**Background**

A maker of small waterproof remote controls checks every unit for leaks before packing. The test cabinet already exists, with its deck, controller, air supply and guards. It needs a change-over fixture for this remote: a pneumatic press fixture with four test stations. We expect to build ten fixtures a year.

**Goals**

- Test four remotes at once. Each station closes, tests and judges by itself, and reports whether a remote is present.
- Test in air at 45 to 55 kPa. A leak of 0.1 ml a minute must show within 5 s of measuring, and a gross leak must not pass as tight.
- Leave at least 90 mm clear above a loaded remote for the operator's hand. A closing stroke takes 1 s at most.
- Run two shifts. Parts that wear at the remote or the seal are renewed without removing the station.
- Cost no more than 12,000 euros in parts and labour.

**Constraints**

- The remote measures 63 x 40 x 20 mm, with corners of 12 mm radius, and weighs about 50 g. A wire loop stands out 6 mm at one end. It may be loaded either way round.
- Room on the deck is 760 x 500 mm, and 510 mm high, not counting tubes and cable to the cabinet.
- The deck has four M8 threads on 604 x 378 mm.
- Two people carry the fixture, so it weighs 50 kg at most.
- The cabinet gives working air at 0.5 MPa, which may rise to 0.8 MPa, and regulated test air at 110 kPa.
- Power is 24 V DC. The valve supply is fused at 6 A. All wiring leaves by one 72-pole connector, size 16B.
- The cabinet's stop button and light curtain cut the valve supply. After that no powered stroke may start, and the test chambers must empty.
- Dry indoor factory.

# The design

**How much force a tight chamber needs**

The closing force sets the size of everything above the deck, so I start with the chamber. A rubber ring round the opening has to be squeezed, and the test air tries to lift the lid off it. I allow 1.2 N per mm of ring for the squeeze.

If the remote lies flat, the ring runs on about 84.5 x 49 mm. Air at 50 kPa then lifts with about 200 N and the ring takes 300 N, 500 N in all. If it stands on its long edge, the ring shrinks to 84.5 x 29 mm. It encloses 2,400 mm² and is 212 mm long, so air lifts with 120 N, which I round up to 125, and the ring takes 255 N: 380 N. The remote stands.

The lid must also come down square and not turn, because a narrow recess passes over the remote. A plain cylinder would need guide columns and bushes of our own. At ten fixtures a year, with the cost limit, I buy the guidance: a twin-rod cylinder does both jobs. Two 20 mm bores give 314 N at 0.5 MPa, which is too little. Two 25 mm bores give 2 x 491 mm² x 0.5 = 491 N.

The remote stands 9 mm out of the nest, so 90 mm of hand room needs 99 mm of travel. A 100 mm stroke would leave 1 mm in hand. I take 125 mm and use 113 mm, so the lid lands on the nest with 12 mm of stroke left.

One large press plate over all four nests would need fewer cylinders, but one badly seated remote would hold up the other three. Each station gets its own cylinder and its own post, open at the front.

**A lid that finds its own level**

A rigid lid would need the cylinder square to the nest within the ring's 0.6 mm of squeeze. I hang the lid on two bought ball joints, 60 mm apart along the row. It can tilt 5 degrees fore and aft and shift 0.5 mm. At 0.8 MPa the cylinder gives 785 N, or 393 N a joint, against a rating of 1 kN. Along the row the lid is only as level as the two threaded studs are set.

A free lid could arrive tilted and catch the remote. Between the joints, a spring therefore presses a flat brass plunger against the flat foot of a pin that hangs from the tool plate. The two faces meet on the axis of the balls. A tilted lid rocks the plunger on the foot's edge: 38 N at 4.8 mm is 180 N mm. I count on 160, against an estimated 50 N mm of friction in the balls.

The lid's recess is 22 mm wide for a 20 mm remote. The remote can stand 0.5 mm off in its pocket and the lid can be 0.5 mm off in its joints, which uses up the 1 mm at each side. A 1 mm lead-in at the mouth catches the rest.

Screws that hold the joints from below would open into the chamber. So they sit in a backing plate, and the lid is screwed to that from above, into blind holes.

**Nest and seal**

The nest is an aluminium block of 95 x 72 x 42 mm with a pocket 34 mm deep. A 3.53 mm nitrile cord in a groove 2.9 mm deep is squeezed 18%. The groove is a dovetail, so the ring stays when the lid lifts, and two notches let a pick under it. A loose acetal insert carries the remote. Its cradle is centred, so either way round fits.

**Reading 40 Pa**

Filling the chamber straight from the line would hide a gross leak, because the remote would simply fill too. Instead a small tank is charged and then shared with the chamber. The space round the remote, in the test line and in the block's gallery is about 21 ml. A 17 ml tank at 110 kPa settles at 110 x 17/(17 + 21) = 49 kPa, and lower if the remote takes air in at once.

A leak of 0.1 ml a minute removes 0.0083 ml in 5 s, which is 101 kPa x 0.0083/21 = 40 Pa. On a gauge of 200 kPa span that is 0.02%, and I can't trust it. So the test valve shuts, the tank becomes the reference, and a differential cell of ±2 kPa sees 1% of its span.

Tank, passages, three valves and transducer share one drilled block behind each post. The tank is a 14.5 mm bore under both its valves and the transducer. A straight nylon line joins block and nest.

**Post and plate**

The cylinder pushes up 46 mm ahead of the post's front face. The post is 24 mm thick and 90 mm deep, with two windows that together save about 0.5 kg. Beside a window, the front leg of 20 x 24 mm carries 785 x 127/71 = 1,400 N, or 3 MPa. The foot is held by four M8 screws. About its rear edge the front pair takes some 600 N each.

In steel, the 685 x 440 x 15 mm base plate would weigh 35 kg and use up most of the carrying limit. In 6061-T6 it is 12 kg, and pockets underneath bring it to about 10 kg.

**Making forty of each**

Forty nests or lids a year don't pay for casting tools. All blocks are milled from standard bar, and the base plate is routed from plate. They are anodised, the steel keepers blackened. Faces that must agree, such as the nest's sealing face, pocket and groove, are cut in one set-up. The pins and sleeves of the float are turned.

Test lines face the middle of the row, so the stations are handed. The nest and the cylinder simply turn half round, and only the valve block comes in two hands. The connector box is laser-cut and folded steel sheet.

**Air, wires and the safe state**

Four 5/3 valves on an island drive the cylinders. Their middle position exhausts both ends. A dump valve ahead of them shuts off the working air when the valve supply drops. The chamber vents are open without current. Twelve test coils pull 0.33 A each; with island and dump valve that makes 4.2 A.

The cylinder alone can't hold a head up without air. The head would sink under its own 11 N, just when the light curtain has cut the air for a hand below it. So a 20 mm pot magnet sits under each cylinder's bracket, and a steel keeper is screwed to the rear edge of the tool plate, in two holes tapped for it. At the top stop the keeper is 0.25 mm short of the magnet; the stop bolt sets that gap. The magnet is rated at 100 N in contact. Across the gap I count on a third, 33 N, which is three times the weight. The cylinder's 491 N pulls the head off again.

Each cylinder has a 6 mm tube to close and one to lift, with flow controls on both ports. The tubes run down beside the posts and behind the feet, then arch to the island. Switches and the part sensor plug into a distributor on each post. Its trunk lead, and the valve and transducer leads, end at the 72-pole connector. The part sensor's spot lands 6 mm above the nest face, on the remote.

**Assembly and service**

Dowels go into the base plate first, then posts, nests and valve blocks, each located by two dowels. The test line is then bowed into its elbows. The keeper is screwed to the cylinder's tool plate. The floating head is built on the bench, hung on that cylinder, and the pair is screwed to a bracket on the post, which already carries the magnet. With the test line out, the nest can be unscrewed and lifted off. So can the valve block, once its air tubes and leads are unplugged and the cables that cross it are moved aside. The dowels bring each back to its place.

**Check against the brief**

- Four stations, each judged by itself, with part sensing: met, each has its own cylinder, valves, transducer and part sensor.
- Remote either way round: met, 63 + 6 = 69 mm over the loop in a 75 mm pocket.
- Test pressure: not shown yet. The 49 kPa leaves out elbows, port ends and sense tube; at 24.6 ml in all it is down to the limit of 45 kPa. They have to be added up and the tank sized to suit.
- 0.1 ml a minute in 5 s: to be tested. The signal is 40 Pa at most, and temperature drift will decide.
- Gross leak: shows as a low settled pressure; to be tested. How low depends on the remote's free volume, which I still have to find out.
- Hand room: 113 − 9 = 104 mm with the head at its top stop. The light curtain cuts the air as a hand reaches in, and the magnet then holds the head, by calculation with 33 N against 11 N; to be proved with the air cut.
- Stroke time: 113 mm at 200 mm/s is 0.57 s; to be set and timed.
- Room: met, 685 x 440 mm on the deck and 458 mm high, within 760 x 500 x 510 mm.
- Deck threads and connector: met, four holes on 604 x 378 mm, and 77 cores on 71 of the 72 poles, as the valve returns share in pairs.
- Mass: 41 kg by my sum of the pieces, under 50 kg; to be weighed.
- Valve supply: met, 4.2 A of 6 A.
- Safe state: met in the circuit for a head at rest, to be proved on the cabinet.
- Two shifts: seal and insert come out by hand with the station in place; seal life is to be tested.
- Cost: not costed. Bought guidance, bar stock and shared hands serve it, but the parts and hours must be priced against 12,000 euros.
- Dry indoor factory: anodised aluminium and blackened or painted steel suit it.

Two weak spots stay open. Below 380/982 = 0.39 MPa the lid no longer closes the ring fully; I have to ask whether the cabinet stops the test there. And the levelling moment rests on an estimate of ball friction, which has to be measured; above 160 N mm the spring must be stiffer.

A third has to be solved before release: the magnet holds a head only at its top stop. If the air is cut on the way, the head can still sink under its own 11 N, though a hand can lift it. Until the flow controls have emptied the cylinder, trapped air can push it too. The cylinder needs a rod lock, which isn't in the model yet.

design.py (build123d, millimetres) builds the pieces and their assembly, and ends with product, the parts list, where each made piece names the folder of its shop programs. Its other words: bodies: what moves as one, the first standing still; joins: how the copies of a body hold; joints: a tree, each at 0 in the pose drawn; holds_by: the pair that keeps a setting, or hand, or load; stops: copies that meet at the end of a range; followers: pushed along until they touch; springs: their two ends; cables: drawn only; order: each copy with the way it comes from, and how far; show: about six seconds of the product at work; stands: false if it is held, hung or bolted down; mounted: what a wall, door or bench holds; hosted: borne by the machine named in part_of; part_of: the larger machine; yearly: how many are made in a year; spec: the ratings, loads, sizes and flows of such a product; drives: what moves each axis; tools: tool points with their payload. Part 1 of 3:

FILE: design.py
"""Four-station pneumatic leak test fixture for a small waterproof remote control.

At each station a twin-rod air cylinder lowers a floating lid onto a nest. The valves on the manifold behind
the post share a charged tank with that chamber and then part the two; a transducer reads the chamber against the tank.
X runs along the row, Y rearwards from the piston rods, Z up from the tips of the screws that go into the cabinet's deck.
"""

import math
from collections import namedtuple

from build123d import *


# ---------------------------------------------------------------- standard sizes
Thread = namedtuple("Thread", "d pitch core clear head key counterbore", defaults=(0, 0, 0, 0))
M2_5 = Thread(2.5, 0.45, 2.05, key=1.3)
M3 = Thread(3, 0.5, 2.5, 3.4, 5.5, 2.5, 6.5)
M4 = Thread(4, 0.7, 3.3, 4.5, 7, 3, 8)
M5 = Thread(5, 0.8, 4.2, 5.5, 8.5, 4, 10)
M6 = Thread(6, 1, 5, 6.6, 10, 5, 11)
M8 = Thread(8, 1.25, 6.8, 9, 13, 6, 14.5)
M8_FINE = Thread(8, 1, 7)
M12_FINE = Thread(12, 1.5, 10.5, 12.3)
M16_FINE = Thread(16, 1.5, 14.5, key=8)
G1_8 = Thread(9.728, 0.907, 8.8)  # ISO 228 pipe thread
PORT_SPIGOT, PORT_THREAD = 5.5, 8.5  # G1/8 port to ISO 1179-1: engaged, full thread; R1/8 spigots are drawn parallel
PORT_TAP, PORT_DRILL = PORT_THREAD + 3, PORT_THREAD + 5  # the tap's lead runs on past the full thread
DOWEL_D, DOWEL_L, DOWEL_TIGHT, DOWEL_SLIP = 5, 16, 4.98, 5.1  # ISO 2338 m6 and its reamed holes; the slip holes bear 0.09 of error in a pair's pitch
DOWEL_PILOT, DOWEL_REAM, DOWEL_DRILL = 4.8, 9, 10.5
DOWEL_SEAT, KNOCK_OUT = DOWEL_L / 2, 3.3  # a dowel is pressed home on a flat floor, and driven out by a 3 mm punch from below
EDGE, CORNER, LEAD_IN = 0.5, 1, 0.3  # chamfer and corner radius of milled blocks; chamfer of hole mouths
SEAT_REAM = DOWEL_SEAT - EDGE  # the dowel's chamfer lies below the reamed part
POINT = math.tan(math.radians(31))  # height of a 118 degree drill point over its radius
PLAY = 0.1
TUBE_D, SENSE_D, SUPPLY_D, LEAD_D, CABLE_D = 6, 4, 8, 3, 4

# ---------------------------------------------------------------- the row
PITCH = 150
STATIONS = range(4)
STATION_X = [(i - 1.5) * PITCH for i in STATIONS]
HAND = (1, 1, -1, -1)  # ports and test lines face the middle of the row
DROP = (0, 0, 7, 7)
TILT = 5  # of the floating lid, each way

# ---------------------------------------------------------------- base plate and handles
BASE_W, BASE_D, BASE_T, BASE_Y, BASE_CORNER = 685, 440, 15, 136, 4
DECK_HOLES, DECK_SINK, DECK_SCREW_L = (604, 378), 9, 16
BASE_Z = DECK_SCREW_L + DECK_SINK - BASE_T
BASE_TOP = BASE_Z + BASE_T
RELIEF_DEPTH, RELIEF_R = 9, 8  # pockets underneath lighten it for carrying
LONG_RELIEF, LONG_RELIEF_Y, SHORT_RELIEF = (50, 354), 113, (66, 120)  # between the stations; under each manifold
HANDLE_GRID = (653, 261)
HANDLE_L, HANDLE_H, HANDLE_HOLES = 134, 42, 117
HANDLE_FOOT, HANDLE_KNEE, HANDLE_BAR, HANDLE_LEAN = 17, 17, 5.5, 3
HANDLE_W, HANDLE_FOOT_W, HANDLE_TOP_W, HANDLE_CROWN = 25, 23, 22, 1
HANDLE_SEAT, HANDLE_LEDGE, HANDLE_RECESS = 8, 14, 18

# ---------------------------------------------------------------- nest, seal and insert
NEST_W, NEST_D, NEST_H = 95, 72, 42
NEST_HOLES, SINK_M6 = (78, 58), 6.5
NEST_DOWELS = [(-20, -27), (20, 27)]
POCKET_L, POCKET_W, POCKET_R = 75, 21, 5
POCKET_DEPTH = 34
SEAL_L, SEAL_W, SEAL_R, SEAL_CORD = 84.5, 29, 9, 3.53  # on the centre line; an AS568-230 ring is stretched 1% on it
GROOVE_MOUTH, GROOVE_FLOOR, GROOVE_DEPTH = 3.1, 6, 2.9  # a dovetail whose lips keep the ring; 18% squeeze with the lid on the nest
GROOVE_ANGLE, GROOVE_BREAK = 60, 0.15  # its flanks, and the edges of its lips
NOTCH, NOTCH_R, NOTCH_PITCH = (9, 7.5), 2, 31  # a pick gets under the ring here, and the dovetail cutter enters
LINE_H, AIRWAY_D = 27.5, 3  # the test line's height over the base plate
INSERT_H, INSERT_FLOOR, INSERT_PLAY = 13, 3, 0.25
CRADLE_L = 68  # centred, so that the insert and the remote go in either way round
CHANNEL_W, CHANNEL_DEPTH, CHANNEL_PITCH, CHANNELS = 8, 1, 16, 3  # air reaches the remote's underside
INSERT_SIZE = (POCKET_L - 2 * INSERT_PLAY, POCKET_W - 2 * INSERT_PLAY, POCKET_R - INSERT_PLAY)  # length, width, corner radius
NEST_WALL = (NEST_W - POCKET_L) / 2
NEST_TOP = BASE_TOP + NEST_H
LINE_Z = BASE_TOP + LINE_H

# ---------------------------------------------------------------- post, foot and adapter
POST_T, POST_D, POST_H, POST_Y = 24, 90, 350, 91
POST_TOP_D, POST_SHOULDER = 28, 235  # the back slopes in above the shoulder
WINDOW_W, WINDOW_R, WINDOW_X = 52, 10, 46
WINDOWS = [(46, 130), (150, 230)]  # from and to
POST_SCREWS, POST_DOWELS, POST_TAP, POST_DRILL = 60, 24, 16, 20  # in the post's end
FOOT_W, FOOT_D, FOOT_T, FOOT_HOLES, SINK_M8 = 86, 106, 15, (60, 80), 8.5
FOOT_DOWELS = [(-30, 0), (30, 0)]
ADAPTER_W, ADAPTER_H, ADAPTER_T = 75, 110, 33
ADAPTER_SLOT, ADAPTER_SLOT_W = 2, 24.2  # takes the post's front edge
TONGUE_W, TONGUE_H = 8.2, 1.5  # keys the cylinder by its groove
ADAPTER_SCREWS, ADAPTER_SINK = (35, 65, 95), 8
ADAPTER_TAP, ADAPTER_DRILL, FACE_TAP, FACE_DRILL = 12, 14.5, 16, 19
POST_Z = BASE_TOP + FOOT_T
POST_FRONT = POST_Y - POST_D / 2
ADAPTER_Z = POST_Z + POST_H - ADAPTER_H

# ---------------------------------------------------------------- twin-rod cylinder, 25 bore x 125 stroke
CYL_W, CYL_T, CYL_L, CYL_Z = 73, 30, 187, BASE_TOP + 256
BORE, ROD_D, ROD_PITCH = 25, 12, 34
CYL_HOLES, CYL_END_HOLE, CYL_SINK, CYL_SIDE_SINK_D = 66, 15, 5, 7.5
CYL_GROOVE_W, CYL_GROOVE_DEPTH = 8.4, 2
SLOT_NECK, SLOT_HEAD, SLOT_LIP, SLOT_DEPTH = 3.8, 5.2, 1, 2.5  # switch slot
CYL_PORTS, CYL_PORT_TAP, CYL_AIRWAY = (28, 176), 5.5, 2
COVER_SEAT, COVER_TOP, CAP_BOTTOM = 26, 24, 178
CLIP_D, CLIP_T, CLIP_INNER, CLIP_GAP, CLIP_Z = 27.2, 1.2, 22, 6, 1.5  # DIN 472 for a 26 bore
STATIC_RING, STATIC_GROOVE_W = (23, 1.8), 2.4
BUSH_D, BUSH_L, ROD_SEAL_D, ROD_SEAL_L, ROD_SEAL_Z = 14, 12, 18, 4, 2.5
PISTON_Z, PISTON_BOSS, PISTON_HALF = 151, (18, 5), 6.5  # rods in
PISTON_RING, PISTON_GROOVE_W = (20.8, 2.5), 3.2
MAGNET_D, MAGNET_BORE, MAGNET_T = 24, 14, 4
BUMPER_D, ROD_BUMPER_T, ROD_NECK, CAP_BUMPER_T, CAP_BUMPER_BORE = 20, 2, 10.5, 4.5, 15.5
ROD_GAP, ROD_FLATS, ROD_FLAT_L, ROD_TAP = 9, 10, 4, 14
PLATE_W, PLATE_D, PLATE_T = 72, 29, 10
PLATE_TAP = 8  # a blind hole in the middle, from below
CATCH, CATCH_STUD, CATCH_TAP, CATCH_DRILL = (20, 6), 7, 8.5, 10.5  # a pot magnet under the adapter holds the raised head without air
KEEPER, KEEPER_SCREWS, KEEPER_SINK, KEEPER_TAP = (22, 13.5, 22), 12, 8, 8  # on the tool plate's rear edge, tapped for it; it stops 0.25 short of the magnet
CATCH_Y = (PLATE_D + KEEPER[2]) / 2
STOP_FLATS, STOP_HEAD, STOP_PAD, STOP_L = 9, 3.5, (8, 1.5), 13
MAGNET_Z = PISTON_Z + PISTON_BOSS[1] + PISTON_HALF
PISTON_TOP = MAGNET_Z + MAGNET_T + PISTON_HALF
CYL_SCREWS = [(-CYL_HOLES / 2, CYL_L / 2), (CYL_HOLES / 2, CYL_L / 2), (0, CYL_END_HOLE)]
ADAPTER_TAPS = [(x, z + CYL_Z - ADAPTER_Z) for x, z in CYL_SCREWS]
PLATE_Z = CYL_Z - ROD_GAP - PLATE_T

# ---------------------------------------------------------------- floating head
JOINT_PITCH, JOINT_H = 60, 40
SOCKET_FLATS, SOCKET_H, SOCKET_TAP = 12, 8, 8
CASE_D, CASE_TOP, CASE_CHAMFER = 24, 22.5, 2.5
CASE_BORE, CASE_FLOOR = 17, 9.5
BALL_D, BALL_Z, BALL_PLAY = 11, 16, 0.04
CUP_D, SEAT_H, RING_Z, RING_H = 16, 4.5, 17.5, 2.5  # 0.5 of shift each way
COLLAR_D, COLLAR_TOP, RING_BORE = 16, 26.5, 7.8
STUD_FLATS, STUD_HEX_Z, STUD_HEX_H, STUD_TOP = 7, 28.5, 3.5, 50.5
CENTRE_D, CENTRE_L, CENTRE_SEAT_D, CENTRE_SEAT = 15, 40, 15.1, 1.5  # it ends 1.5 under the tool plate
CENTRE_BORE, CENTRE_FLOOR = 12, 6
PLUNGER_D, PLUNGER_L, PLUNGER_BORE, PLUNGER_CROWN = CENTRE_BORE - 0.04, 10, 9.5, 1.5  # its face lies on the axis of the balls
PIN_FOOT, PIN_NECK, PIN_TAPER, PIN_SINK, PIN_BREAK = (10, 5), 7, 3, (7.5, 5), 0.2  # the neck clears the post's bore at full tilt and shift
SPRING_D, SPRING_WIRE, SPRING_COILS, SPRING_FREE = 9, 1.1, 4, 15  # 7.6 N a mm, 38 N as fitted
PIN_L = JOINT_H - BALL_Z
SPRING_Z, PLUNGER_Z = CENTRE_FLOOR - CENTRE_SEAT, BALL_Z - PLUNGER_L  # over the backing plate
SPRING_L = BALL_Z - PLUNGER_CROWN - SPRING_Z
LID_W, LID_D, LID_H, LID_BEVEL, BACKING_T = NEST_W, 50, 26, 2.5, 16
LID_SCREWS, LID_TAP, LID_DRILL = 34, 12.5, 15.5
LID_DOWELS = [(-40, -16), (40, 16)]
RECESS_W, RECESS_DEPTH, RECESS_LEAD = 22, 9.5, 1  # clears the remote by 1 at each side and 0.5 above, and its mouth by 2
BACKING_TOP = PLATE_Z - JOINT_H
LID_Z = BACKING_TOP - BACKING_T - LID_H
TRAVEL = LID_Z - NEST_TOP

# ---------------------------------------------------------------- test manifold; y from its front face
MANIFOLD_W, MANIFOLD_D, MANIFOLD_H, MANIFOLD_Y = NEST_W, 126, 35, 159
MANIFOLD_SCREWS = [(x, y) for x in (-42, 42) for y in (50, 104)]
MANIFOLD_DOWELS = [(-42, 78), (42, 78)]
GALLERY_Y, GALLERY_D = 11, 5  # joins the test line, both front valves and the sense tube
VALVE_X, VALVE_Y, FILL_Y = 22.5, 20, 84
VALVE_SEATS = [(VALVE_X, VALVE_Y), (-VALVE_X, VALVE_Y), (VALVE_X, FILL_Y)]  # test, vent, fill
VALVE_SCREWS, VALVE_TAP, VALVE_DRILL = 23, 9, 11.5
TANK_Z, TANK_L, TANK_PLUG_L, TANK_TAP = 15, 110, 8, 13  # a 17 ml bore under both these valves and the transducer: first the charge, then the reference
VENT_Z, VENT_L = 10, 27
GAUGE_X, GAUGE_Y, GAUGE_SCREWS, GAUGE_TAP, GAUGE_DRILL = 21, 112, 20, 7.5, 9
GAUGE_SEAT_Y, GAUGE_PORT_Y = -5, 4  # from the transducer's middle: reference port, screws and socket; chamber port
MANIFOLD_TOP = BASE_TOP + MANIFOLD_H

# ---------------------------------------------------------------- valves, transducers and fittings
VALVE_W, VALVE_H, VALVE_SINK, STEM_L = 32, 11, 6, 46
STEM_TAP, STEM_SPIGOT, STEM_WASHER = 6, 4.5, (8, 5, 1)  # the M5 port in the stem's end, and its sealing washer
PORT_RING, PORT_RING_DEPTH = (4, 1.5), 1.2
COIL_D, COIL_H, COIL_CORNER, COIL_PANEL = 40, 41, 2.5, (22, 33, 0.3)
PLUG_W, PLUG_D, PLUG_Z, PLUG_GLAND, PLUG_GLAND_X = 28, 22, 8, (11, 9), 6
CAP_FLATS, CAP_H, CAP_PLUG_FLATS, CAP_PLUG_H = 15, 16, 10, 17
FEED_W, FEED_H, FEED_REACH, FEED_D = 12, 13, 15, 9.5
BANJO_HEAD, BANJO_GALLERY, BANJO_RING, BANJO_RECESS = (10, 2.5), (7, 5), (5, 1), (7.4, 0.8)  # an O-ring in each face, squeezed 20%
GAUGE_W, GAUGE_D, GAUGE_H, GAUGE_PORT, GAUGE_SINK = 30, 22, 30, 12, 6
ELBOW_W, ELBOW_AXIS, ELBOW_NECK, ELBOW_NUT, ELBOW_STOP, ELBOW_BORE = 11, 10, (8, 10), (11, 9), 7, 4
LINE_WALL, LINE_PLAY = 1, 0.5  # it ends this short of each elbow's stop
LINE_L = MANIFOLD_Y + GALLERY_Y - 2 * (ELBOW_STOP + LINE_PLAY)
FITTING_FLATS, FITTING_HEX, FITTING_WALL, GRIP = 13, 6, 2.5, 8  # GRIP: how far a tube goes in
PORT_WASHER = (13, 9.8, 1)  # captive under a push-in fitting's hexagon
SENSE_AXIS, GAUGE_AXIS, FITTING_REACH = 14, 24, 18
GAUGE_RISE = 20  # a transducer's elbow points rearwards and this many degrees up
SILENCER_D, SILENCER_H = 11, 4
WYE_L, WYE_PITCH = 36, 12.5
FLOW_COLLAR, FLOW_BODY, FLOW_CORE, FLOW_SPIGOT = (8, 3), (10, 11), 6, 4
FLOW_HEX, FLOW_NUT, FLOW_NEEDLE, FLOW_KNOB = (8, 3.5), (6.5, 2), (3, 7.5), (6, 4.5)
FLOW_KNURL = 16
FLOW_BRANCH = [(7.5, 9), (12, 10), (9.5, 2), (12, 1.5)]
FLOW_AXIS = FLOW_COLLAR[1] + FLOW_BODY[1] / 2
FLOW_STOP, FLOW_RISE = 10, 15  # the lower flow control points rearwards and FLOW_RISE degrees up
ISLAND_AT, ISLAND_SIZE, ISLAND_SCREWS, ISLAND_SINK = (-198, 335), (84, 40, 20), 74, 4.5  # under the arch of tubes
ISLAND_PITCH, ISLAND_FEEDS, ISLAND_OUTLET = 16, (-12.5, 12.5), (10, 12)
SPOOL_SIZE, SPOOL_Y, SPOOL_PORTS, SPOOL_COIL = (15, 62, 28), -10, (-1, 13), 22
DUMP_AT, DUMP_SIZE, DUMP_SCREWS, DUMP_SINK = (85, 311), (54, 26, 25), 44, 6  # the valve that lets the working air off
DUMP_PORTS, DUMP_PORT_Z, DUMP_VENT_X, DUMP_COIL, DUMP_COIL_AT = 13, 7.5, 10, (24, 16, 24), (-5, -3)

# ---------------------------------------------------------------- sensors
SWITCH_L, SWITCH_W, SWITCH_H, SWITCH_LEAD, SWITCH_BOSS = 22, 7, 8, 6.5, (4.5, 1.5)
SWITCH_SCREW, SWITCH_SCREW_L, SWITCH_LAMP, SWITCH_LAMP_D = -8, 10, -3.5, 3
SWITCH_Z = [CYL_Z + MAGNET_Z + MAGNET_T / 2 - down for down in (0, TRAVEL)]
EYE_T, EYE_H, EYE_D, EYE_HOOD, EYE_ROUND = 15, 35, 14, 8, 4
EYE_AT, EYE_SCREWS, EYE_SINK, EYE_TAP, EYE_DRILL = (57, 30), 20, 2, 8.5, 10.5  # on the post's side
EYE_LENS_D, EYE_LENS_PITCH, EYE_LEAD = 9, 12, -13
EYE_LENS_AT = -3  # the upper lens sends its spot 6 over the nest's face, onto the remote
JACK_H, JACK_BORE, JACK_KEY = 6, 5.5, 1  # M8 sockets to IEC 61076-2-104: the threaded boss, its bore and the rib that keys it
LEAD_PLUG = [(10, 9), (9, 12), (6, 7)]  # nut, grip and sleeve
LEAD_PLUG_L = sum(length for _, length in LEAD_PLUG)
HUB_SIZE, HUB_Z, HUB_SCREWS, HUB_SINK = (22, 88, 15), 214, 76, 3.5  # each station's sensor distributor, on the back of its post
HUB_PORTS, HUB_OUTLET = (21, 7, -21, -7), (8, 8)  # upper switch, lower switch, part sensor, spare; the trunk lead's sleeve
HUB_TAP, HUB_DRILL, JACK_CAP = 10, 12, (10, 8)

# ---------------------------------------------------------------- connector and its box
SHEET, BEND_R, SEAM = 2.28, 2.3, 0.2
BOX_AT, BOX_W, BOX_H, BOX_AXIS = (181, 296), 124, 70, 27.5  # BOX_AXIS: from the front wall to the connector's middle
BOX_D = 57.5  # of the top; the sides stop short of the cover's bends
BOX_SCREWS, BOX_HOLE, BOX_GLAND_Z, ENTRY_Z = (74, 27), 6, 40, 38  # a straight key reaches the screws through the cut-out
COVER_LIP, COVER_SCREW_Y, COVER_SCREWS = 17, 48.5, 40
COVER_PLAY, COVER_HOLE = 0.4, 4  # both outlast the scatter of the bends and the powder
CLINCH_M3, CLINCH_M4, CLINCH_SHANK = (4.2, 6.3, 1.5), (5.4, 7.9, 2), 0.9  # shank, body, height
ENTRY_WINDOW, ENTRY_LIP, ENTRY_GRID, ENTRY_PITCH, WINDOW_CORNER = (26, 50), 2, (4, 8), 6, 2
GLAND_FLATS, GLAND_STEPS, GLAND_L, GLAND_BORE = 15, [(12, 2), (16.7, 16.5)], 8, 6
CUTOUT, HOUSING_HOLES, HOUSING_FLANGE = (82, 35), (103, 32), (113, 43, 4)  # size 16B bulkhead housing
HOOD_L, HOUSING_H, HOOD_H, HOOD_R = 93.5, 29, 64, 3
CONTACT_BLOCK, CONTACT_Z, CONTACT_PITCH, CONTACT_SPIGOT = (78, 33), 3, 6.5, (66, 26, 10)
PEG_D, PEG_L, PEG_X, PEG_Z, LEVER_T, LEVER_H = 5, 3, 36, 8, 1.5, 28
HOOD_GLAND_Z, HOOD_GLAND_FLATS, HOOD_GLAND_HEX, HOOD_GLAND_NUT, TRUNK_D = 43, 36, 6, (40, 20), 16

# ---------------------------------------------------------------- the work, ties and markers
REMOTE_L, REMOTE_W, REMOTE_T, REMOTE_R, REMOTE_EDGE = 63, 40, 20, 12, 2.5
REMOTE_RIM, REMOTE_DISH, REMOTE_KEY, REMOTE_KEYS = 3, 0.8, (14, 15, 0.6), (-17.5, -2)
SCREEN, SCREEN_AT = (19, 19, 0.6), (16, -3)
LOOP_L, LOOP_W, LOOP_WIRE = 6, 17, 1.6
REMOTE_SLOT, REMOTE_SLOT_Z, REMOTE_LAMP, REMOTE_LAMP_Y = (28, 1.5, 2.5), 3, (9, 1.5, 0.4), 3.5
REMOTE_X, REMOTE_WAY = 2, (1, 1, -1, 1)
SPARE_AT = (-232, -62)
TIE_W, TIE_T, TIE_HEAD, SPACING = 2.5, 0.9, (3.5, 4, 4), 0.3  # SPACING: between neighbours in a bundle
MOUNT_PAD, MOUNT_H, MOUNT_BRIDGE = (11, 14, 1), 3.2, (2.4, 1)
MARKER, MARKER_SADDLE, MARKER_Z, LOW_MARKER = (7, 5, 32), 10, 412, 54
FLAG, FLAG_EYE, SLEEVE, CABLE_SLEEVE = (22, 11, 0.4), (4.6, 2.5), (4.8, 17), (7, 19)

UP = (Align.CENTER, Align.CENTER, Align.MIN)
DOWN = (Align.CENTER, Align.CENTER, Align.MAX)
OUTWARD = (Align.MIN, Align.CENTER, Align.CENTER)
CUT = Mode.SUBTRACT
X, Y, Z = Vector(1, 0, 0), Vector(0, 1, 0), Vector(0, 0, 1)


# ================================================================ features that many pieces share
def place(origin, z_dir=Z, x_dir=X):
    return Plane(origin=origin, x_dir=x_dir, z_dir=z_dir).location


def grid(size, x=0, y=0):
    """The four corners of a hole pattern."""
    return [(x + a * size[0] / 2, y + b * size[1] / 2) for a, b in ((-1, -1), (1, -1), (1, 1), (-1, 1))]


def pair(pitch, middle=0):
    return middle - pitch / 2, middle + pitch / 2


def on_top(spots, z):
    return Locations(*[(x, y, z) for x, y in spots])


def beneath(spots):
    return Locations(*[place((x, y, 0), -Z) for x, y in spots])


def rounds(start, *steps, mode=Mode.ADD):
    """Diameters and lengths, one after the other along z."""
    for d, length in steps:
        with Locations((0, 0, start)):
            Cylinder(d / 2, length, align=UP, mode=mode)
        start += length


def slab(start, w, d, h, r, mode=Mode.ADD):
    """A block with round upright corners."""
    with BuildPart(mode=Mode.PRIVATE) as block:
        with BuildSketch(Plane.XY.offset(start)):
            RectangleRounded(w, d, r)
        extrude(amount=h)
    add(block.part, mode=mode)


def hexagon(start, flats, h, mode=Mode.ADD):
    """A hexagon: chamfered as a head, sharp as a socket."""
    with BuildPart(mode=Mode.PRIVATE) as bar:
        with BuildSketch(Plane.XY.offset(start)):
            RegularPolygon(flats / 2, 6, major_radius=False)
        extrude(amount=h)
        if mode == Mode.ADD:
            land, out, rise = 0.48 * flats, 0.6 * flats, 0.07 * flats
            with BuildSketch(Plane.XZ):
                with Locations((0, start)):
                    Polygon((0, 0), (land, 0), (out, rise), (out, h - rise), (land, h), (0, h), align=None)
            revolve(axis=Axis.Z, mode=Mode.INTERSECT)
    add(bar.part, mode=mode)


def drilled(d, depth):
    """A blind hole that ends in the drill's point."""
    with Locations((0, 0, -depth)):
        Cylinder(d / 2, depth, align=UP, mode=CUT)
        Cone(0, d / 2, d / 2 * POINT, align=DOWN, mode=CUT)


def chamfered(d, depth):
    CounterSinkHole(d / 2, d / 2 + LEAD_IN, depth, 90)


def tapped(thread, depth, drill):
    chamfered(thread.d, depth)
    drilled(thread.core, drill)


def counterbored(thread, sink):
    CounterBoreHole(thread.clear / 2, thread.counterbore / 2, sink)


def reamed(d, depth=DOWEL_REAM):
    chamfered(d, depth)
    drilled(DOWEL_PILOT, DOWEL_DRILL)


def seated():
    """A press fit for a dowel, with a floor to stop on."""
    chamfered(DOWEL_TIGHT, SEAT_REAM)
    Hole(DOWEL_PILOT / 2, DOWEL_SEAT)


def rim(part, end):
    """The outer edges of the top (-1) or bottom (0) face."""
    return part.faces().sort_by(Axis.Z)[end].outer_wire().edges()


def mouth(part, end):
    """The edges of the openings in the top (-1) or bottom (0) face."""
    return [edge for wire in part.faces().sort_by(Axis.Z)[end].inner_wires() for edge in wire.edges()]


def tube_socket(tube, reach):
    """The body of a push-in port along z, with its release ring."""
    rounds(0, (tube + 2 * FITTING_WALL, reach - 2), (tube + FITTING_WALL, 1), (tube + 2 * FITTING_WALL, 1))


def tube_bore(tube, reach):
    rounds(0, (tube - 2, reach - GRIP), (tube + PLAY, GRIP), mode=CUT)


def jack():
    """An M8 socket on a face."""
    with BuildPart(mode=Mode.PRIVATE) as boss:
        rounds(0, (M8_FINE.d, JACK_H))
        Hole(JACK_BORE / 2)
        with Locations((JACK_BORE / 2, 0)):
            Box(JACK_KEY, JACK_KEY, JACK_H, align=UP)
    add(boss.part)


# ================================================================ made pieces
def in_row(spots, y=0):
    """A station's hole pattern at all four stations, from the middle of the base plate."""
    return [(x + a, y + b - BASE_Y) for x in STATION_X for a, b in spots]


HANDLE_SCREWS = [(x, b) for x, y in grid(HANDLE_GRID) for b in pair(HANDLE_HOLES, y)]
REAR_SCREWS = [
    *[(x, ISLAND_AT[1] - BASE_Y) for x in pair(ISLAND_SCREWS, ISLAND_AT[0])],
    *[(x, DUMP_AT[1] - BASE_Y) for x in pair(DUMP_SCREWS, DUMP_AT[0])],
]
BOX_TAPS = grid(BOX_SCREWS, BOX_AT[0], BOX_AT[1] + BOX_AXIS - BASE_Y)
BASE_TAPS = {
    M4: REAR_SCREWS,
    M5: in_row(MANIFOLD_SCREWS, MANIFOLD_Y) + BOX_TAPS,
    M6: in_row(grid(NEST_HOLES)) + HANDLE_SCREWS,
    M8: in_row(grid(FOOT_HOLES), POST_Y),
}
BASE_DOWELS = in_row(NEST_DOWELS) + in_row(FOOT_DOWELS, POST_Y) + in_row(MANIFOLD_DOWELS, MANIFOLD_Y)
RELIEFS = {
    LONG_RELIEF: [(x + PITCH / 2, LONG_RELIEF_Y - BASE_Y) for x in STATION_X[:-1]],
    SHORT_RELIEF: in_row([(0, MANIFOLD_D / 2)], MANIFOLD_Y),
}


def make_base_plate():
    with BuildPart() as plate:
        with BuildSketch() as outline:
            Rectangle(BASE_W, BASE_D)
            chamfer(outline.vertices(), BASE_CORNER)
        extrude(amount=BASE_T)
        chamfer(rim(plate, -1), EDGE)
        with BuildSketch():
            for size, spots in RELIEFS.items():
                with Locations(*spots):
                    RectangleRounded(*size, RELIEF_R)
        extrude(amount=RELIEF_DEPTH, mode=CUT)
        with on_top(grid(DECK_HOLES), BASE_T):
            counterbored(M8, DECK_SINK)
        for thread, spots in BASE_TAPS.items():
            with on_top(spots, BASE_T):
                chamfered(thread.d, BASE_T)
        with on_top(BASE_DOWELS, BASE_T):
            seated()
            Hole(KNOCK_OUT / 2)
    return plate.part


def make_post_foot():
    with BuildPart() as foot:
        with BuildSketch():
            RectangleRounded(FOOT_W, FOOT_D, CORNER)
        extrude(amount=FOOT_T)
        chamfer(rim(foot, -1), EDGE)
        with on_top(grid(FOOT_HOLES), FOOT_T):
            counterbored(M8, SINK_M8)
        with beneath([(0, y) for y in pair(POST_SCREWS)]):
            counterbored(M8, SINK_M8)
        with on_top([(0, y) for y in pair(POST_DOWELS)], FOOT_T):
            seated()
            Hole(KNOCK_OUT / 2)
        with beneath(FOOT_DOWELS):
            reamed(DOWEL_SLIP)
    return foot.part


POST_OUTLINE = [(0, 0), (POST_D, 0), (POST_D, POST_SHOULDER), (POST_TOP_D, POST_H), (0, POST_H)]
POST_FACE_TAPS = [POST_H - ADAPTER_H + h for h in ADAPTER_SCREWS]
POST_BACK_TAPS = pair(HUB_SCREWS, HUB_Z - POST_Z)
EYE_TAPS = [(EYE_AT[0], y) for y in pair(EYE_SCREWS, EYE_AT[1])]


def make_post():
    """Lies on its left side: x from the front edge, y up from the foot."""
    with BuildPart() as post:
        with BuildSketch():
            Polygon(*POST_OUTLINE, align=None)
            for low, high in WINDOWS:
                with Locations((WINDOW_X, (low + high) / 2)):
                    RectangleRounded(WINDOW_W, high - low, WINDOW_R, mode=CUT)
        extrude(amount=POST_T)
        chamfer(rim(post, -1) + mouth(post, -1) + rim(post, 0) + mouth(post, 0), EDGE)
        with on_top(EYE_TAPS, POST_T):
            tapped(M3, EYE_TAP, EYE_DRILL)
        with Locations(*[place((x, 0, POST_T / 2), -Y) for x in pair(POST_SCREWS, POST_D / 2)]):
            tapped(M8, POST_TAP, POST_DRILL)
        with Locations(*[place((x, 0, POST_T / 2), -Y) for x in pair(POST_DOWELS, POST_D / 2)]):
            reamed(DOWEL_SLIP, DOWEL_DRILL)
        with Locations(*[place((0, y, POST_T / 2), -X, Y) for y in POST_FACE_TAPS]):
            tapped(M6, FACE_TAP, FACE_DRILL)
        with Locations(*[place((POST_D, y, POST_T / 2), X, Y) for y in POST_BACK_TAPS]):
            tapped(M3, HUB_TAP, HUB_DRILL)
    return post.part


def make_cylinder_adapter():
    """Lies on its back: y up from the lower edge, z toward the cylinder."""
    with BuildPart() as adapter:
        with Locations((0, ADAPTER_H / 2)):
            slab(0, ADAPTER_W, ADAPTER_H, ADAPTER_T, CORNER)
            Box(ADAPTER_SLOT_W, ADAPTER_H, ADAPTER_SLOT, align=UP, mode=CUT)
        with on_top(ADAPTER_TAPS[:2], ADAPTER_T):
            tapped(M4, ADAPTER_TAP, ADAPTER_DRILL)
        with Locations((0, ADAPTER_H / 2, ADAPTER_T)):
            Box(TONGUE_W, ADAPTER_H, TONGUE_H, align=UP)
        with on_top(ADAPTER_TAPS[2:], ADAPTER_T + TONGUE_H):
            tapped(M4, ADAPTER_TAP + TONGUE_H, ADAPTER_DRILL + TONGUE_H)
        with on_top([(0, y) for y in ADAPTER_SCREWS], ADAPTER_T):
            counterbored(M6, ADAPTER_SINK)
        with Locations(place((0, 0, CYL_T / 2 + ADAPTER_T - CATCH_Y), -Y)):
            tapped(M4, CATCH_TAP, CATCH_DRILL)
    return adapter.part


NOTCHES = [(0, y) for y in pair(NOTCH_PITCH)]


def seal_track():
    with BuildSketch(mode=Mode.PRIVATE) as track:
        RectangleRounded(SEAL_L, SEAL_W, SEAL_R)
    return track.sketch.wire()


def make_nest():
    """Turned half round, the same nest serves the two right-hand stations."""
    with BuildPart() as nest:
        with BuildSketch():
            RectangleRounded(NEST_W, NEST_D, CORNER)
        extrude(amount=NEST_H)
        with BuildSketch(Plane.XY.offset(NEST_H)):
            RectangleRounded(POCKET_L, POCKET_W, POCKET_R)
        extrude(amount=-POCKET_DEPTH, mode=CUT)
        chamfer(rim(nest, -1) + mouth(nest, -1), EDGE)
        track, lip, floor = Pos(0, 0, NEST_H) * seal_track(), GROOVE_MOUTH / 2, GROOVE_FLOOR / 2
        with BuildSketch(Plane(track @ 0, Z.cross(track % 0), track % 0)):
            land = GROOVE_DEPTH - (floor - lip) * math.tan(math.radians(GROOVE_ANGLE))
            flank = [(floor, -GROOVE_DEPTH), (lip, -land), (lip, -GROOVE_BREAK), (lip + GROOVE_BREAK, 0)]
            Polygon(*flank, *[(-x, z) for x, z in flank[::-1]], align=None)
        sweep(path=track, mode=CUT)
        with Locations(*NOTCHES):
            slab(NEST_H - GROOVE_DEPTH, *NOTCH, GROOVE_DEPTH, NOTCH_R, CUT)
        with on_top(grid(NEST_HOLES), NEST_H):
            counterbored(M6, SINK_M6)
        with beneath(NEST_DOWELS):
            reamed(DOWEL_SLIP)
        with Locations(place((NEST_W / 2, 0, LINE_H), X, Y)):  # G1/8 test port, tapped right through the wall
            chamfered(G1_8.d, NEST_WALL)
    return nest.part


def make_nest_insert():
    """Carries the remote on its long edge and fills dead volume."""
    with BuildPart() as insert:
        with BuildSketch():
            RectangleRounded(*INSERT_SIZE)
        extrude(amount=INSERT_H)
        with Locations((0, 0, INSERT_FLOOR)):
            Box(CRADLE_L, POCKET_W, INSERT_H, align=UP, mode=CUT)
            with GridLocations(CHANNEL_PITCH, 0, CHANNELS, 1):
                Box(CHANNEL_W, POCKET_W, CHANNEL_DEPTH, align=DOWN, mode=CUT)
    return insert.part


def make_lid():
    with BuildPart() as lid:
        with BuildSketch():
            RectangleRounded(LID_W, LID_D, CORNER)
        extrude(amount=LID_H)
        with BuildSketch():
            RectangleRounded(POCKET_L, RECESS_W, POCKET_R)
        extrude(amount=RECESS_DEPTH, mode=CUT)
        chamfer(mouth(lid, 0), RECESS_LEAD)
        chamfer(rim(lid, 0) + rim(lid, -1), EDGE)
        with BuildSketch(Plane.YZ):
            with Locations(*[(y, LID_H) for y in pair(LID_D)]):
                RegularPolygon(LID_BEVEL, 4)
        extrude(amount=LID_W / 2, both=True, mode=CUT)
        with on_top([(0, y) for y in pair(LID_SCREWS)], LID_H):  # blind, so that they cannot leak
            tapped(M6, LID_TAP, LID_DRILL)
        with on_top(LID_DOWELS, LID_H):
            seated()
    return lid.part


BACKING_SCREWS = [(x, 0) for x in (*pair(JOINT_PITCH), 0)]


def make_backing_plate():
    with BuildPart() as backing:
        with BuildSketch():
            RectangleRounded(LID_W, LID_D, CORNER)
        extrude(amount=BACKING_T)
        chamfer(rim(backing, -1) + rim(backing, 0), EDGE)
        with on_top([(0, y) for y in pair(LID_SCREWS)], BACKING_T):
            counterbored(M6, SINK_M6)
        with beneath(BACKING_SCREWS):
            counterbored(M6, SINK_M6)
        with Locations((0, 0, BACKING_T)):
            Hole(CENTRE_SEAT_D / 2, CENTRE_SEAT)
            Cone(CENTRE_SEAT_D / 2, CENTRE_SEAT_D / 2 + LEAD_IN, LEAD_IN, align=DOWN, mode=CUT)
        with beneath(LID_DOWELS):
            reamed(DOWEL_SLIP)
    return backing.part


def make_centre_post():
    """A sleeve over the spring and the plunger that square the lid; the two floating joints carry the thrust."""
    with BuildPart() as post:
        rounds(0, (CENTRE_D, CENTRE_L))
        chamfer(rim(post, 0) + rim(post, -1), EDGE)
        with Locations((0, 0, CENTRE_L)):
            chamfered(CENTRE_BORE, CENTRE_L - CENTRE_FLOOR)
        with beneath([(0, 0)]):
            chamfered(M6.d, CENTRE_FLOOR)
    return post.part


def make_centring_plunger():
    """Presses flat on the pin's foot. A tilted lid rocks it on the foot's edge, without sliding: 160 N mm turn the lid back, against 50 of friction in the balls."""
    with BuildPart() as plunger:
        rounds(0, (PLUNGER_D, PLUNGER_L))
        chamfer(rim(plunger, 0) + rim(plunger, -1), LEAD_IN)
        rounds(0, (PLUNGER_BORE, PLUNGER_L - PLUNGER_CROWN), mode=CUT)
    return plunger.part


def make_centring_pin():
    """Hangs from the tool plate into the centre post; z up from its foot."""
    foot, h = PIN_FOOT[0] / 2, PIN_FOOT[1]
    with BuildPart() as pin:
        with BuildSketch(Plane.XZ):
            Polygon((0, 0), (foot, 0), (foot, h), (PIN_NECK / 2, h + PIN_TAPER), (PIN_NECK / 2, PIN_L), (0, PIN_L), align=None)
        revolve(axis=Axis.Z)
        chamfer(rim(pin, 0) + rim(pin, -1), PIN_BREAK)
        with beneath([(0, 0)]):
            CounterBoreHole(M4.clear / 2, PIN_SINK[0] / 2, PIN_SINK[1])
    return pin.part


def make_centring_spring():
    with BuildPart() as spring:
        rounds(0, (SPRING_D, SPRING_L))
        Hole(SPRING_D / 2 - SPRING_WIRE)
    return spring.part


def make_keeper():
    """The catch magnet holds it; y up, z rearwards from the tool plate."""
    with BuildPart() as keeper:
        Box(*KEEPER, align=UP)
        chamfer(keeper.edges(), EDGE)
        with on_top([(x, 0) for x in pair(KEEPER_SCREWS)], KEEPER[2]):
            counterbored(M3, KEEPER_SINK)
    return keeper.part


def manifold_holes(hand):
    """The manifold's holes from above, by kind."""
    test, vent, fill = seats = [(hand * x, y) for x, y in VALVE_SEATS]
    gauge = (hand * GAUGE_X, GAUGE_Y + GAUGE_SEAT_Y)
    return {
        "valve screws": [(a, y) for x, y in seats for a in pair(VALVE_SCREWS, x)],
        "gauge screws": [(x, gauge[1]) for x in pair(GAUGE_SCREWS, gauge[0])],
        "airways": {
            "gallery": ([(test[0], GALLERY_Y), (vent[0], GALLERY_Y)], MANIFOLD_H - LINE_H),
            "tank": ([test, fill, gauge], MANIFOLD_H - TANK_Z),
            "vent": ([vent], MANIFOLD_H - VENT_Z),
        },
    }


def make_left_manifold():
    """For stations 1 and 2. Fill valve to tank, tank to the transducer's reference port, test valve to gallery, vent valve to silencer."""
    holes = manifold_holes(1)
    with BuildPart() as manifold:
        with BuildSketch():
            with Locations((0, MANIFOLD_D / 2)):
                RectangleRounded(MANIFOLD_W, MANIFOLD_D, CORNER)
        extrude(amount=MANIFOLD_H)
        chamfer(rim(manifold, -1), EDGE)
        with on_top(MANIFOLD_SCREWS, MANIFOLD_H):
            Hole(M5.clear / 2)
        with beneath(MANIFOLD_DOWELS):
            reamed(DOWEL_SLIP)
        with on_top(holes["valve screws"], MANIFOLD_H):
            tapped(M4, VALVE_TAP, VALVE_DRILL)
        with on_top(holes["gauge screws"], MANIFOLD_H):
            tapped(M3, GAUGE_TAP, GAUGE_DRILL)
        for spots, depth in holes["airways"].values():
            with on_top(spots, MANIFOLD_H):
                drilled(AIRWAY_D, depth)
        with Locations(*[place((side * MANIFOLD_W / 2, GALLERY_Y, LINE_H), side * X, Y) for side in (-1, 1)]):
            tapped(G1_8, PORT_TAP, PORT_DRILL)
            Hole(GALLERY_D / 2, MANIFOLD_W / 2)
        with Locations(place((-MANIFOLD_W / 2, VALVE_Y, VENT_Z), -X, Y)):
            tapped(G1_8, PORT_TAP, PORT_DRILL)
            drilled(GALLERY_D, VENT_L)
        with Locations(place((VALVE_X, MANIFOLD_D, TANK_Z), Y)):
            tapped(M16_FINE, TANK_TAP, TANK_L)
    return manifold.part


def make_right_manifold():
    """For stations 3 and 4."""
    with BuildPart() as manifold:
        add(make_left_manifold())
        mirror(about=Plane.YZ, mode=Mode.REPLACE)
    return manifold.part


def make_test_line():
    """Semi-rigid nylon: it takes up the height at which the taper elbows come tight, and is bowed 26 aside to go in or out."""
    with BuildPart() as line:
        with BuildSketch():
            Circle(TUBE_D / 2)
            Circle(TUBE_D / 2 - LINE_WALL, mode=CUT)
        extrude(amount=LINE_L)
    return line.part


BEND_OUT = BEND_R + SHEET
FRONT_W, FRONT_H = BOX_W - 2 * (SHEET + SEAM), BOX_H - SHEET
COVER_W, COVER_H = BOX_W + 2 * (SHEET + COVER_PLAY), BOX_H - 2 * COVER_PLAY


def channel(plane, width, leg):
    """The section of a sheet bent to a U, with its web on the plane's x axis."""
    with BuildSketch(plane, mode=Mode.PRIVATE) as section:
        with Locations((0, leg)):
            RectangleRounded(width, 2 * leg, BEND_OUT)
            RectangleRounded(width - 2 * SHEET, 2 * (leg - SHEET), BEND_R, mode=CUT)
        with Locations((0, 2 * leg)):
            Rectangle(2 * width, 2 * leg, mode=CUT)
    return section.sketch


def make_connector_box():
    """Floor and sides: y up from the base plate, z toward the front."""
    with BuildPart() as box:
        extrude(channel(Plane.XY, BOX_W, BOX_H), amount=BOX_AXIS, both=True)
        fillet(box.edges().filter_by(Axis.X).group_by(Axis.Z)[-1].group_by(Axis.Y)[-1], BEND_OUT)
        with BuildSketch(Plane((BOX_W / 2, ENTRY_Z, 0), Z, X)):
            RectangleRounded(*ENTRY_WINDOW, WINDOW_CORNER)
        extrude(amount=-SHEET, mode=CUT)
        with Locations(*[place((x, SHEET, z), Y) for x, z in grid(BOX_SCREWS)]):
            Hole(BOX_HOLE / 2, SHEET)
        with Locations(place((-BOX_W / 2, BOX_GLAND_Z, 0), -X, Y)):
            Hole(M12_FINE.clear / 2, SHEET)
        with Locations(*[place((0, y, BOX_AXIS - COVER_SCREW_Y), X, Y) for y in pair(COVER_SCREWS, BOX_H / 2)]):
            Hole(CLINCH_M3[0] / 2)
    return box.part


def make_box_front():
    """Front wall and top, welded in between the sides: y rearwards, z up from the floor."""
    with BuildPart() as front:
        extrude(channel(Plane((0, 0, 0), Z, -X), 2 * FRONT_H, BOX_D), amount=FRONT_W / 2, both=True)
        split(bisect_by=Plane.XY)
        chamfer(front.edges().filter_by(Axis.Y).group_by(Axis.Z)[0], BEND_R)
        with BuildSketch(Plane((0, BOX_AXIS, FRONT_H))):
            RectangleRounded(*CUTOUT, WINDOW_CORNER)
            with Locations(*grid(HOUSING_HOLES)):
                Circle(CLINCH_M4[0] / 2)
        extrude(amount=-SHEET, mode=CUT)
    return front.part


COVER_HOLE_Y = BOX_D + SHEET - COVER_SCREW_Y


def make_box_cover():
    with BuildPart() as cover:
        extrude(channel(Plane.XY, COVER_W, COVER_LIP), amount=COVER_H / 2, both=True)
        with Locations(*[place((0, COVER_HOLE_Y, z), X, Y) for z in pair(COVER_SCREWS)]):
            Hole(COVER_HOLE / 2)
    return cover.part


# ================================================================ bought: standard parts
def make_cap_screw(thread, length):
    with BuildPart() as screw:
        rounds(-length, (thread.d, length), (thread.head, thread.d))
        chamfer(rim(screw, -1) + rim(screw, 0), thread.d / 10)
        hexagon(0.45 * thread.d, thread.key, 0.55 * thread.d, CUT)
    return screw.part


def make_set_screw():
    with BuildPart() as screw:
        rounds(-SWITCH_SCREW_L, (M2_5.d, SWITCH_SCREW_L))
        chamfer(rim(screw, 0), M2_5.d / 10)
        hexagon(-M2_5.key, M2_5.key, M2_5.key, CUT)
    return screw.part


NUT_M5_THIN, NUT_M6, NUT_M8_THIN, NUT_M12_THIN, COIL_NUT = (M5, 8, 2.5), (M6, 10, 5.2), (M8, 13, 4), (M12_FINE, 18, 6), (G1_8, 17, 4)


def make_nut(thread, flats, h):
    with BuildPart() as nut:
        hexagon(0, flats, h)
        Hole(thread.d / 2)
    return nut.part


def make_clinch_nut(thread, shank, body, h):
    with BuildPart() as nut:
        rounds(-CLINCH_SHANK, (shank, CLINCH_SHANK), (body, h))
        Hole(thread.d / 2)
    return nut.part


def make_dowel():
    with BuildPart() as dowel:
        rounds(0, (DOWEL_D, DOWEL_L))
        chamfer(rim(dowel, -1) + rim(dowel, 0), EDGE)
    return dowel.part


def make_catch_magnet():
    """A pot magnet on a threaded stud; z out of its hole."""
    with BuildPart() as magnet:
        rounds(-CATCH_STUD, (M4.d, CATCH_STUD), CATCH)
        chamfer(rim(magnet, -1), LEAD_IN)
    return magnet.part


def make_o_ring(bore, cord):
    with BuildPart() as ring:
        Torus((bore + cord) / 2, cord / 2)
    return ring.part


def make_ring(d, bore, h):
    """Bushes, bumpers, magnets and sleeves."""
    with BuildPart() as ring:
        rounds(0, (d, h))
        Hole(bore / 2)
    return ring.part


def make_chamber_seal():
    """A round O-ring, as it lies in its groove."""
    with BuildPart() as seal:
        path = seal_track()
        with BuildSketch(Plane(path @ 0, z_dir=path % 0)):
            Circle(SEAL_CORD / 2)
        sweep(path=path)
    return seal.part


def make_handle():
    end, top = HANDLE_L / 2, HANDLE_L / 2 - HANDLE_FOOT
    with BuildPart() as handle:
        with BuildSketch(Plane.YZ) as side:
            Polygon((-end, 0), (end, 0), (end, HANDLE_KNEE), (top, HANDLE_H), (-top, HANDLE_H), (-end, HANDLE_KNEE), align=None)
            under = HANDLE_H - HANDLE_BAR
            Polygon((-top, 0), (top, 0), (top - HANDLE_LEAN, under), (HANDLE_LEAN - top, under), align=None, mode=CUT)
            fillet([v for v in side.vertices() if abs(v.Y - under) < PLAY], HANDLE_LEAN)
        extrude(amount=HANDLE_W, both=True)
        with BuildSketch(Plane.XZ):
            with BuildLine():
                right = [(HANDLE_FOOT_W / 2, 0), (HANDLE_W / 2, HANDLE_KNEE - 1), (HANDLE_TOP_W / 2, HANDLE_H - HANDLE_CROWN)]
                left = [(-x, z) for x, z in right]
                Polyline(*left[::-1], *right)
                ThreePointArc(right[-1], (0, HANDLE_H - PLAY), left[-1])
            make_face()
        extrude(amount=HANDLE_L, both=True, mode=Mode.INTERSECT)
        for turn in (0, 180):
            with Locations(Rot(Z=turn) * Pos(0, HANDLE_HOLES / 2, HANDLE_LEDGE)):
                counterbored(M6, HANDLE_LEDGE - HANDLE_SEAT)
                with Locations((0, HANDLE_RECESS / 2 - M6.counterbore / 2 - EDGE)):
                    slab(0, HANDLE_RECESS, HANDLE_RECESS, HANDLE_H, HANDLE_LEAN, CUT)
    return handle.part


# ================================================================ bought: the twin-rod cylinder, z from the body's lower end
RODS = [(x, 0) for x in pair(ROD_PITCH)]
COVER_Z = CLIP_Z + CLIP_T
COVER_L, CAP_L = COVER_TOP - COVER_Z, CYL_L - COVER_Z - CAP_BOTTOM
COVER_RING_Z = COVER_L - BUSH_L / 2


def make_cylinder_body():
    """Alike front and back, so that it turns round for the right-hand stations."""
    with BuildPart() as body:
        with BuildSketch():
            RectangleRounded(CYL_W, CYL_T, EDGE)
            with GridLocations(0, CYL_T, 1, 2):
                Rectangle(CYL_GROOVE_W, 2 * CYL_GROOVE_DEPTH, mode=CUT)
            with Locations((-CYL_W / 2, 0)):
                Rectangle(2 * SLOT_DEPTH, SLOT_NECK, mode=CUT)
                with Locations(((SLOT_LIP + SLOT_DEPTH) / 2, 0)):
                    Rectangle(SLOT_DEPTH - SLOT_LIP, SLOT_HEAD, mode=CUT)
        extrude(amount=CYL_L)
        with Locations(*RODS):
            rounds(0, (COVER_SEAT, COVER_TOP), (BORE, CAP_BOTTOM - COVER_TOP), (COVER_SEAT, CYL_L - CAP_BOTTOM), mode=CUT)
            for z in (CLIP_Z, CYL_L - COVER_Z):
                rounds(z, (CLIP_D, CLIP_T), mode=CUT)
        for side in (-1, 1):
            with Locations(*[place((x, side * CYL_T / 2, z), side * Y) for x, z in CYL_SCREWS[:2]]):
                CounterBoreHole(M4.clear / 2, CYL_SIDE_SINK_D / 2, CYL_SINK)
            with Locations(*[place((0, side * CYL_T / 2, z), side * Y) for z in (CYL_END_HOLE, CYL_L - CYL_END_HOLE)]):
                counterbored(M4, CYL_SINK)
        with Locations(*[place((CYL_W / 2, 0, z), X, Y) for z in CYL_PORTS]):  # M5 ports, drilled on into the far bore
            Hole(M5.d / 2, CYL_PORT_TAP)
            Hole(CYL_AIRWAY / 2, (CYL_W + ROD_PITCH) / 2)
        rounds(0, (M5.d, STOP_L - 2), mode=CUT)
    return body.part

def ring_groove(z, ring, width):
    with BuildPart(mode=Mode.PRIVATE) as groove:
        rounds(z - width / 2, (CLIP_D, width))
        Hole(ring[0] / 2)
    add(groove.part, mode=CUT)


def make_rod_cover():
    with BuildPart() as cover:
        rounds(0, (COVER_SEAT - PLAY / 2, COVER_L))
        chamfer(rim(cover, -1), LEAD_IN)
        Hole(ROD_D / 2 + 2 * PLAY)
        rounds(ROD_SEAL_Z, (ROD_SEAL_D, ROD_SEAL_L), mode=CUT)
        rounds(COVER_L - BUSH_L, (BUSH_D, BUSH_L), mode=CUT)
        ring_groove(COVER_RING_Z, STATIC_RING, STATIC_GROOVE_W)
    return cover.part


def make_rod_seal():
    """A U-cup that opens toward the pressure."""
    inner, outer = ROD_D / 2, ROD_SEAL_D / 2
    with BuildPart() as seal:
        with BuildSketch(Plane.XZ):
            Polygon((inner + PLAY, 0), (outer - PLAY, 0), (outer + 3 * PLAY, ROD_SEAL_L - EDGE), (outer - EDGE, ROD_SEAL_L),
                    ((inner + outer) / 2, ROD_SEAL_L / 2), (inner + EDGE, ROD_SEAL_L), (inner - 3 * PLAY, ROD_SEAL_L - EDGE), align=None)
        revolve(axis=Axis.Z)
    return seal.part


def make_end_cap():
    with BuildPart() as cap:
        rounds(0, (COVER_SEAT - PLAY / 2, CAP_L))
        chamfer(rim(cap, 0), LEAD_IN)
        ring_groove(CAP_L / 2, STATIC_RING, STATIC_GROOVE_W)
    return cap.part


def make_circlip():
    with BuildPart() as clip:
        with BuildSketch():
            Circle(CLIP_D / 2)
            Circle(CLIP_INNER / 2, mode=CUT)
            with Locations(*[(x, CLIP_INNER / 2 - 1) for x in pair(CLIP_GAP + M4.d)]):
                Circle(M4.d / 2 + PLAY)
                Circle(M4.d / 4, mode=CUT)
            with Locations((0, CLIP_D / 2)):
                Rectangle(CLIP_GAP, CLIP_D / 2, mode=CUT)
        extrude(amount=CLIP_T)
    return clip.part


ROD_END = PISTON_TOP + NUT_M8_THIN[2]


def make_piston_rod():
    with BuildPart() as rod:
        rounds(-ROD_GAP, (ROD_D, ROD_GAP + PISTON_Z - ROD_BUMPER_T), (ROD_NECK, ROD_BUMPER_T), (M8.d, ROD_END - PISTON_Z))
        with on_top([(0, y) for y in pair(ROD_FLATS + ROD_D)], -ROD_GAP):
            Box(ROD_D, ROD_D, ROD_FLAT_L, align=UP, mode=CUT)
        rounds(-ROD_GAP, (M6.d, ROD_TAP), mode=CUT)
    return rod.part


def make_lower_piston():
    with BuildPart() as piston:
        rounds(0, PISTON_BOSS, (BORE - PLAY, PISTON_HALF), (MAGNET_BORE, MAGNET_T))
        ring_groove(PISTON_BOSS[1] + PISTON_HALF / 2, PISTON_RING, PISTON_GROOVE_W)
        Hole(M8.d / 2 + PLAY / 4)
    return piston.part


def make_upper_piston():
    with BuildPart() as piston:
        rounds(0, (BORE - PLAY, PISTON_HALF))
        ring_groove(PISTON_HALF / 2, PISTON_RING, PISTON_GROOVE_W)
        Hole(M8.d / 2 + PLAY / 4)
    return piston.part


def make_tool_plate():
    with BuildPart() as plate:
        Box(PLATE_W, PLATE_D, PLATE_T, align=UP)
        chamfer(plate.edges(), EDGE)
        with beneath(RODS):
            counterbored(M6, SINK_M6)
        with Locations(*BACKING_SCREWS[:2]):
            Hole(M6.d / 2)
        rounds(0, (M4.d, PLATE_TAP), mode=CUT)
        with Locations(*[place((x, PLATE_D / 2, PLATE_T / 2), Y) for x in pair(KEEPER_SCREWS)]):
            Hole(M3.d / 2, KEEPER_TAP)
    return plate.part


def make_stop_bolt():
    """Sets the top of the stroke; z from the face of its head."""
    with BuildPart() as bolt:
        hexagon(0, STOP_FLATS, STOP_HEAD)
        rounds(STOP_HEAD, (M5.d, STOP_L))
    return bolt.part


def make_stop_pad():
    with BuildPart() as pad:
        rounds(0, STOP_PAD)
        fillet(rim(pad, 0), EDGE)
    return pad.part


def make_flow_control_stem():
    """Like all fittings: z out of the port, x along the tube."""
    top = FLOW_COLLAR[1] + FLOW_BODY[1]
    with BuildPart() as stem:
        rounds(-FLOW_SPIGOT, (M5.d, FLOW_SPIGOT), FLOW_COLLAR, (FLOW_CORE, FLOW_BODY[1]))
        hexagon(top, *FLOW_HEX)
        rounds(top + FLOW_HEX[1], FLOW_NEEDLE, FLOW_KNOB)
        chamfer(rim(stem, -1), EDGE)
        with BuildSketch(Plane.XY.offset(top + FLOW_HEX[1] + FLOW_NEEDLE[1])):
            with PolarLocations(FLOW_KNOB[0] / 2, FLOW_KNURL):
                RegularPolygon(LEAD_IN, 4)
        extrude(amount=FLOW_KNOB[1], mode=CUT)
        hexagon(top + FLOW_HEX[1] + 1, *FLOW_NUT)
        rounds(-FLOW_SPIGOT, (CYL_AIRWAY + EDGE, FLOW_SPIGOT + top - 2), mode=CUT)
        with Locations(place((0, 0, FLOW_AXIS), X, Y)):
            rounds(0, (CYL_AIRWAY, FLOW_CORE), mode=CUT)
    return stem.part


def make_flow_control_body():
    with BuildPart() as body:
        rounds(FLOW_COLLAR[1], FLOW_BODY)
        with Locations(place((0, 0, FLOW_AXIS), X, Y)):
            rounds(0, *FLOW_BRANCH)
            rounds(0, (AIRWAY_D, FLOW_STOP), (TUBE_D + PLAY, 2 * FLOW_STOP), mode=CUT)
        Hole(FLOW_CORE / 2)
    return body.part


def make_reed_switch():
    """z out of the cylinder's side, x toward the lead."""
    with BuildPart() as switch:
        slab(0, SWITCH_L, SWITCH_W, SWITCH_H, EDGE)
        Box(SWITCH_L, SLOT_NECK - 2 * PLAY, SLOT_LIP, align=DOWN)
        with Locations((0, 0, -SLOT_LIP)):
            Box(SWITCH_L, SLOT_HEAD - 2 * PLAY, SLOT_DEPTH - SLOT_LIP - 2 * PLAY, align=DOWN)
        with Locations((SWITCH_LEAD, 0)):
            rounds(SWITCH_H, SWITCH_BOSS)
        with Locations((SWITCH_LAMP, 0, SWITCH_H)):
            Sphere(SWITCH_LAMP_D / 2)
        with Locations((SWITCH_SCREW, 0)):
            Hole(M2_5.d / 2)
    return switch.part


# ================================================================ bought: the floating joint, z from the backing plate
CAP_Z = RING_Z + RING_H


def ball_cup():
    with Locations((0, 0, BALL_Z)):
        Sphere(BALL_D / 2 + BALL_PLAY, mode=CUT)


def make_joint_case():
    with BuildPart() as case:
        rounds(SOCKET_H, (CASE_D, CASE_TOP - SOCKET_H))
        chamfer(rim(case, -1), CASE_CHAMFER)
        chamfer(rim(case, 0), EDGE)
        hexagon(0, SOCKET_FLATS, SOCKET_H + 1)
        rounds(0, (M6.d, SOCKET_TAP), mode=CUT)
        rounds(CASE_FLOOR, (CASE_BORE, CASE_TOP), mode=CUT)
    return case.part


def make_joint_seat():
    with BuildPart() as seat:
        rounds(CASE_FLOOR, (CUP_D, SEAT_H))
        ball_cup()
    return seat.part


def make_joint_ring():
    with BuildPart() as ring:
        rounds(RING_Z, (CUP_D, RING_H))
        ball_cup()
        Hole(RING_BORE / 2)
    return ring.part


def make_joint_cap():
    """Its hole flares, and the stud lies against it at the end of the tilt."""
    low, high = ((z - BALL_Z) * math.tan(math.radians(TILT)) + M6.d / 2 / math.cos(math.radians(TILT)) for z in (CAP_Z, COLLAR_TOP))
    with BuildPart() as cap:
        rounds(CAP_Z, (CASE_BORE, CASE_TOP - CAP_Z), (COLLAR_D, COLLAR_TOP - CASE_TOP))
        chamfer(rim(cap, -1), EDGE)
        with Locations((0, 0, CAP_Z)):
            Cone(low, high, COLLAR_TOP - CAP_Z, align=UP, mode=CUT)
    return cap.part


def make_joint_stud():
    with BuildPart() as stud:
        with Locations((0, 0, BALL_Z)):
            Sphere(BALL_D / 2)
        rounds(BALL_Z, (M6.d, STUD_TOP - BALL_Z))
        chamfer(rim(stud, -1), EDGE)
        hexagon(STUD_HEX_Z, STUD_FLATS, STUD_HEX_H)
    return stud.part


# ================================================================ bought: the test circuit
VALVE_PORTS = [(0, 0), (0, GALLERY_Y - VALVE_Y)]
STEM_TOP = VALVE_H + STEM_L


def face_port():
    """A port in the underside, with the recess for its O-ring."""
    rounds(0, (PORT_RING[0] + 2 * PORT_RING[1], PORT_RING_DEPTH), (AIRWAY_D, VALVE_H / 2), mode=CUT)
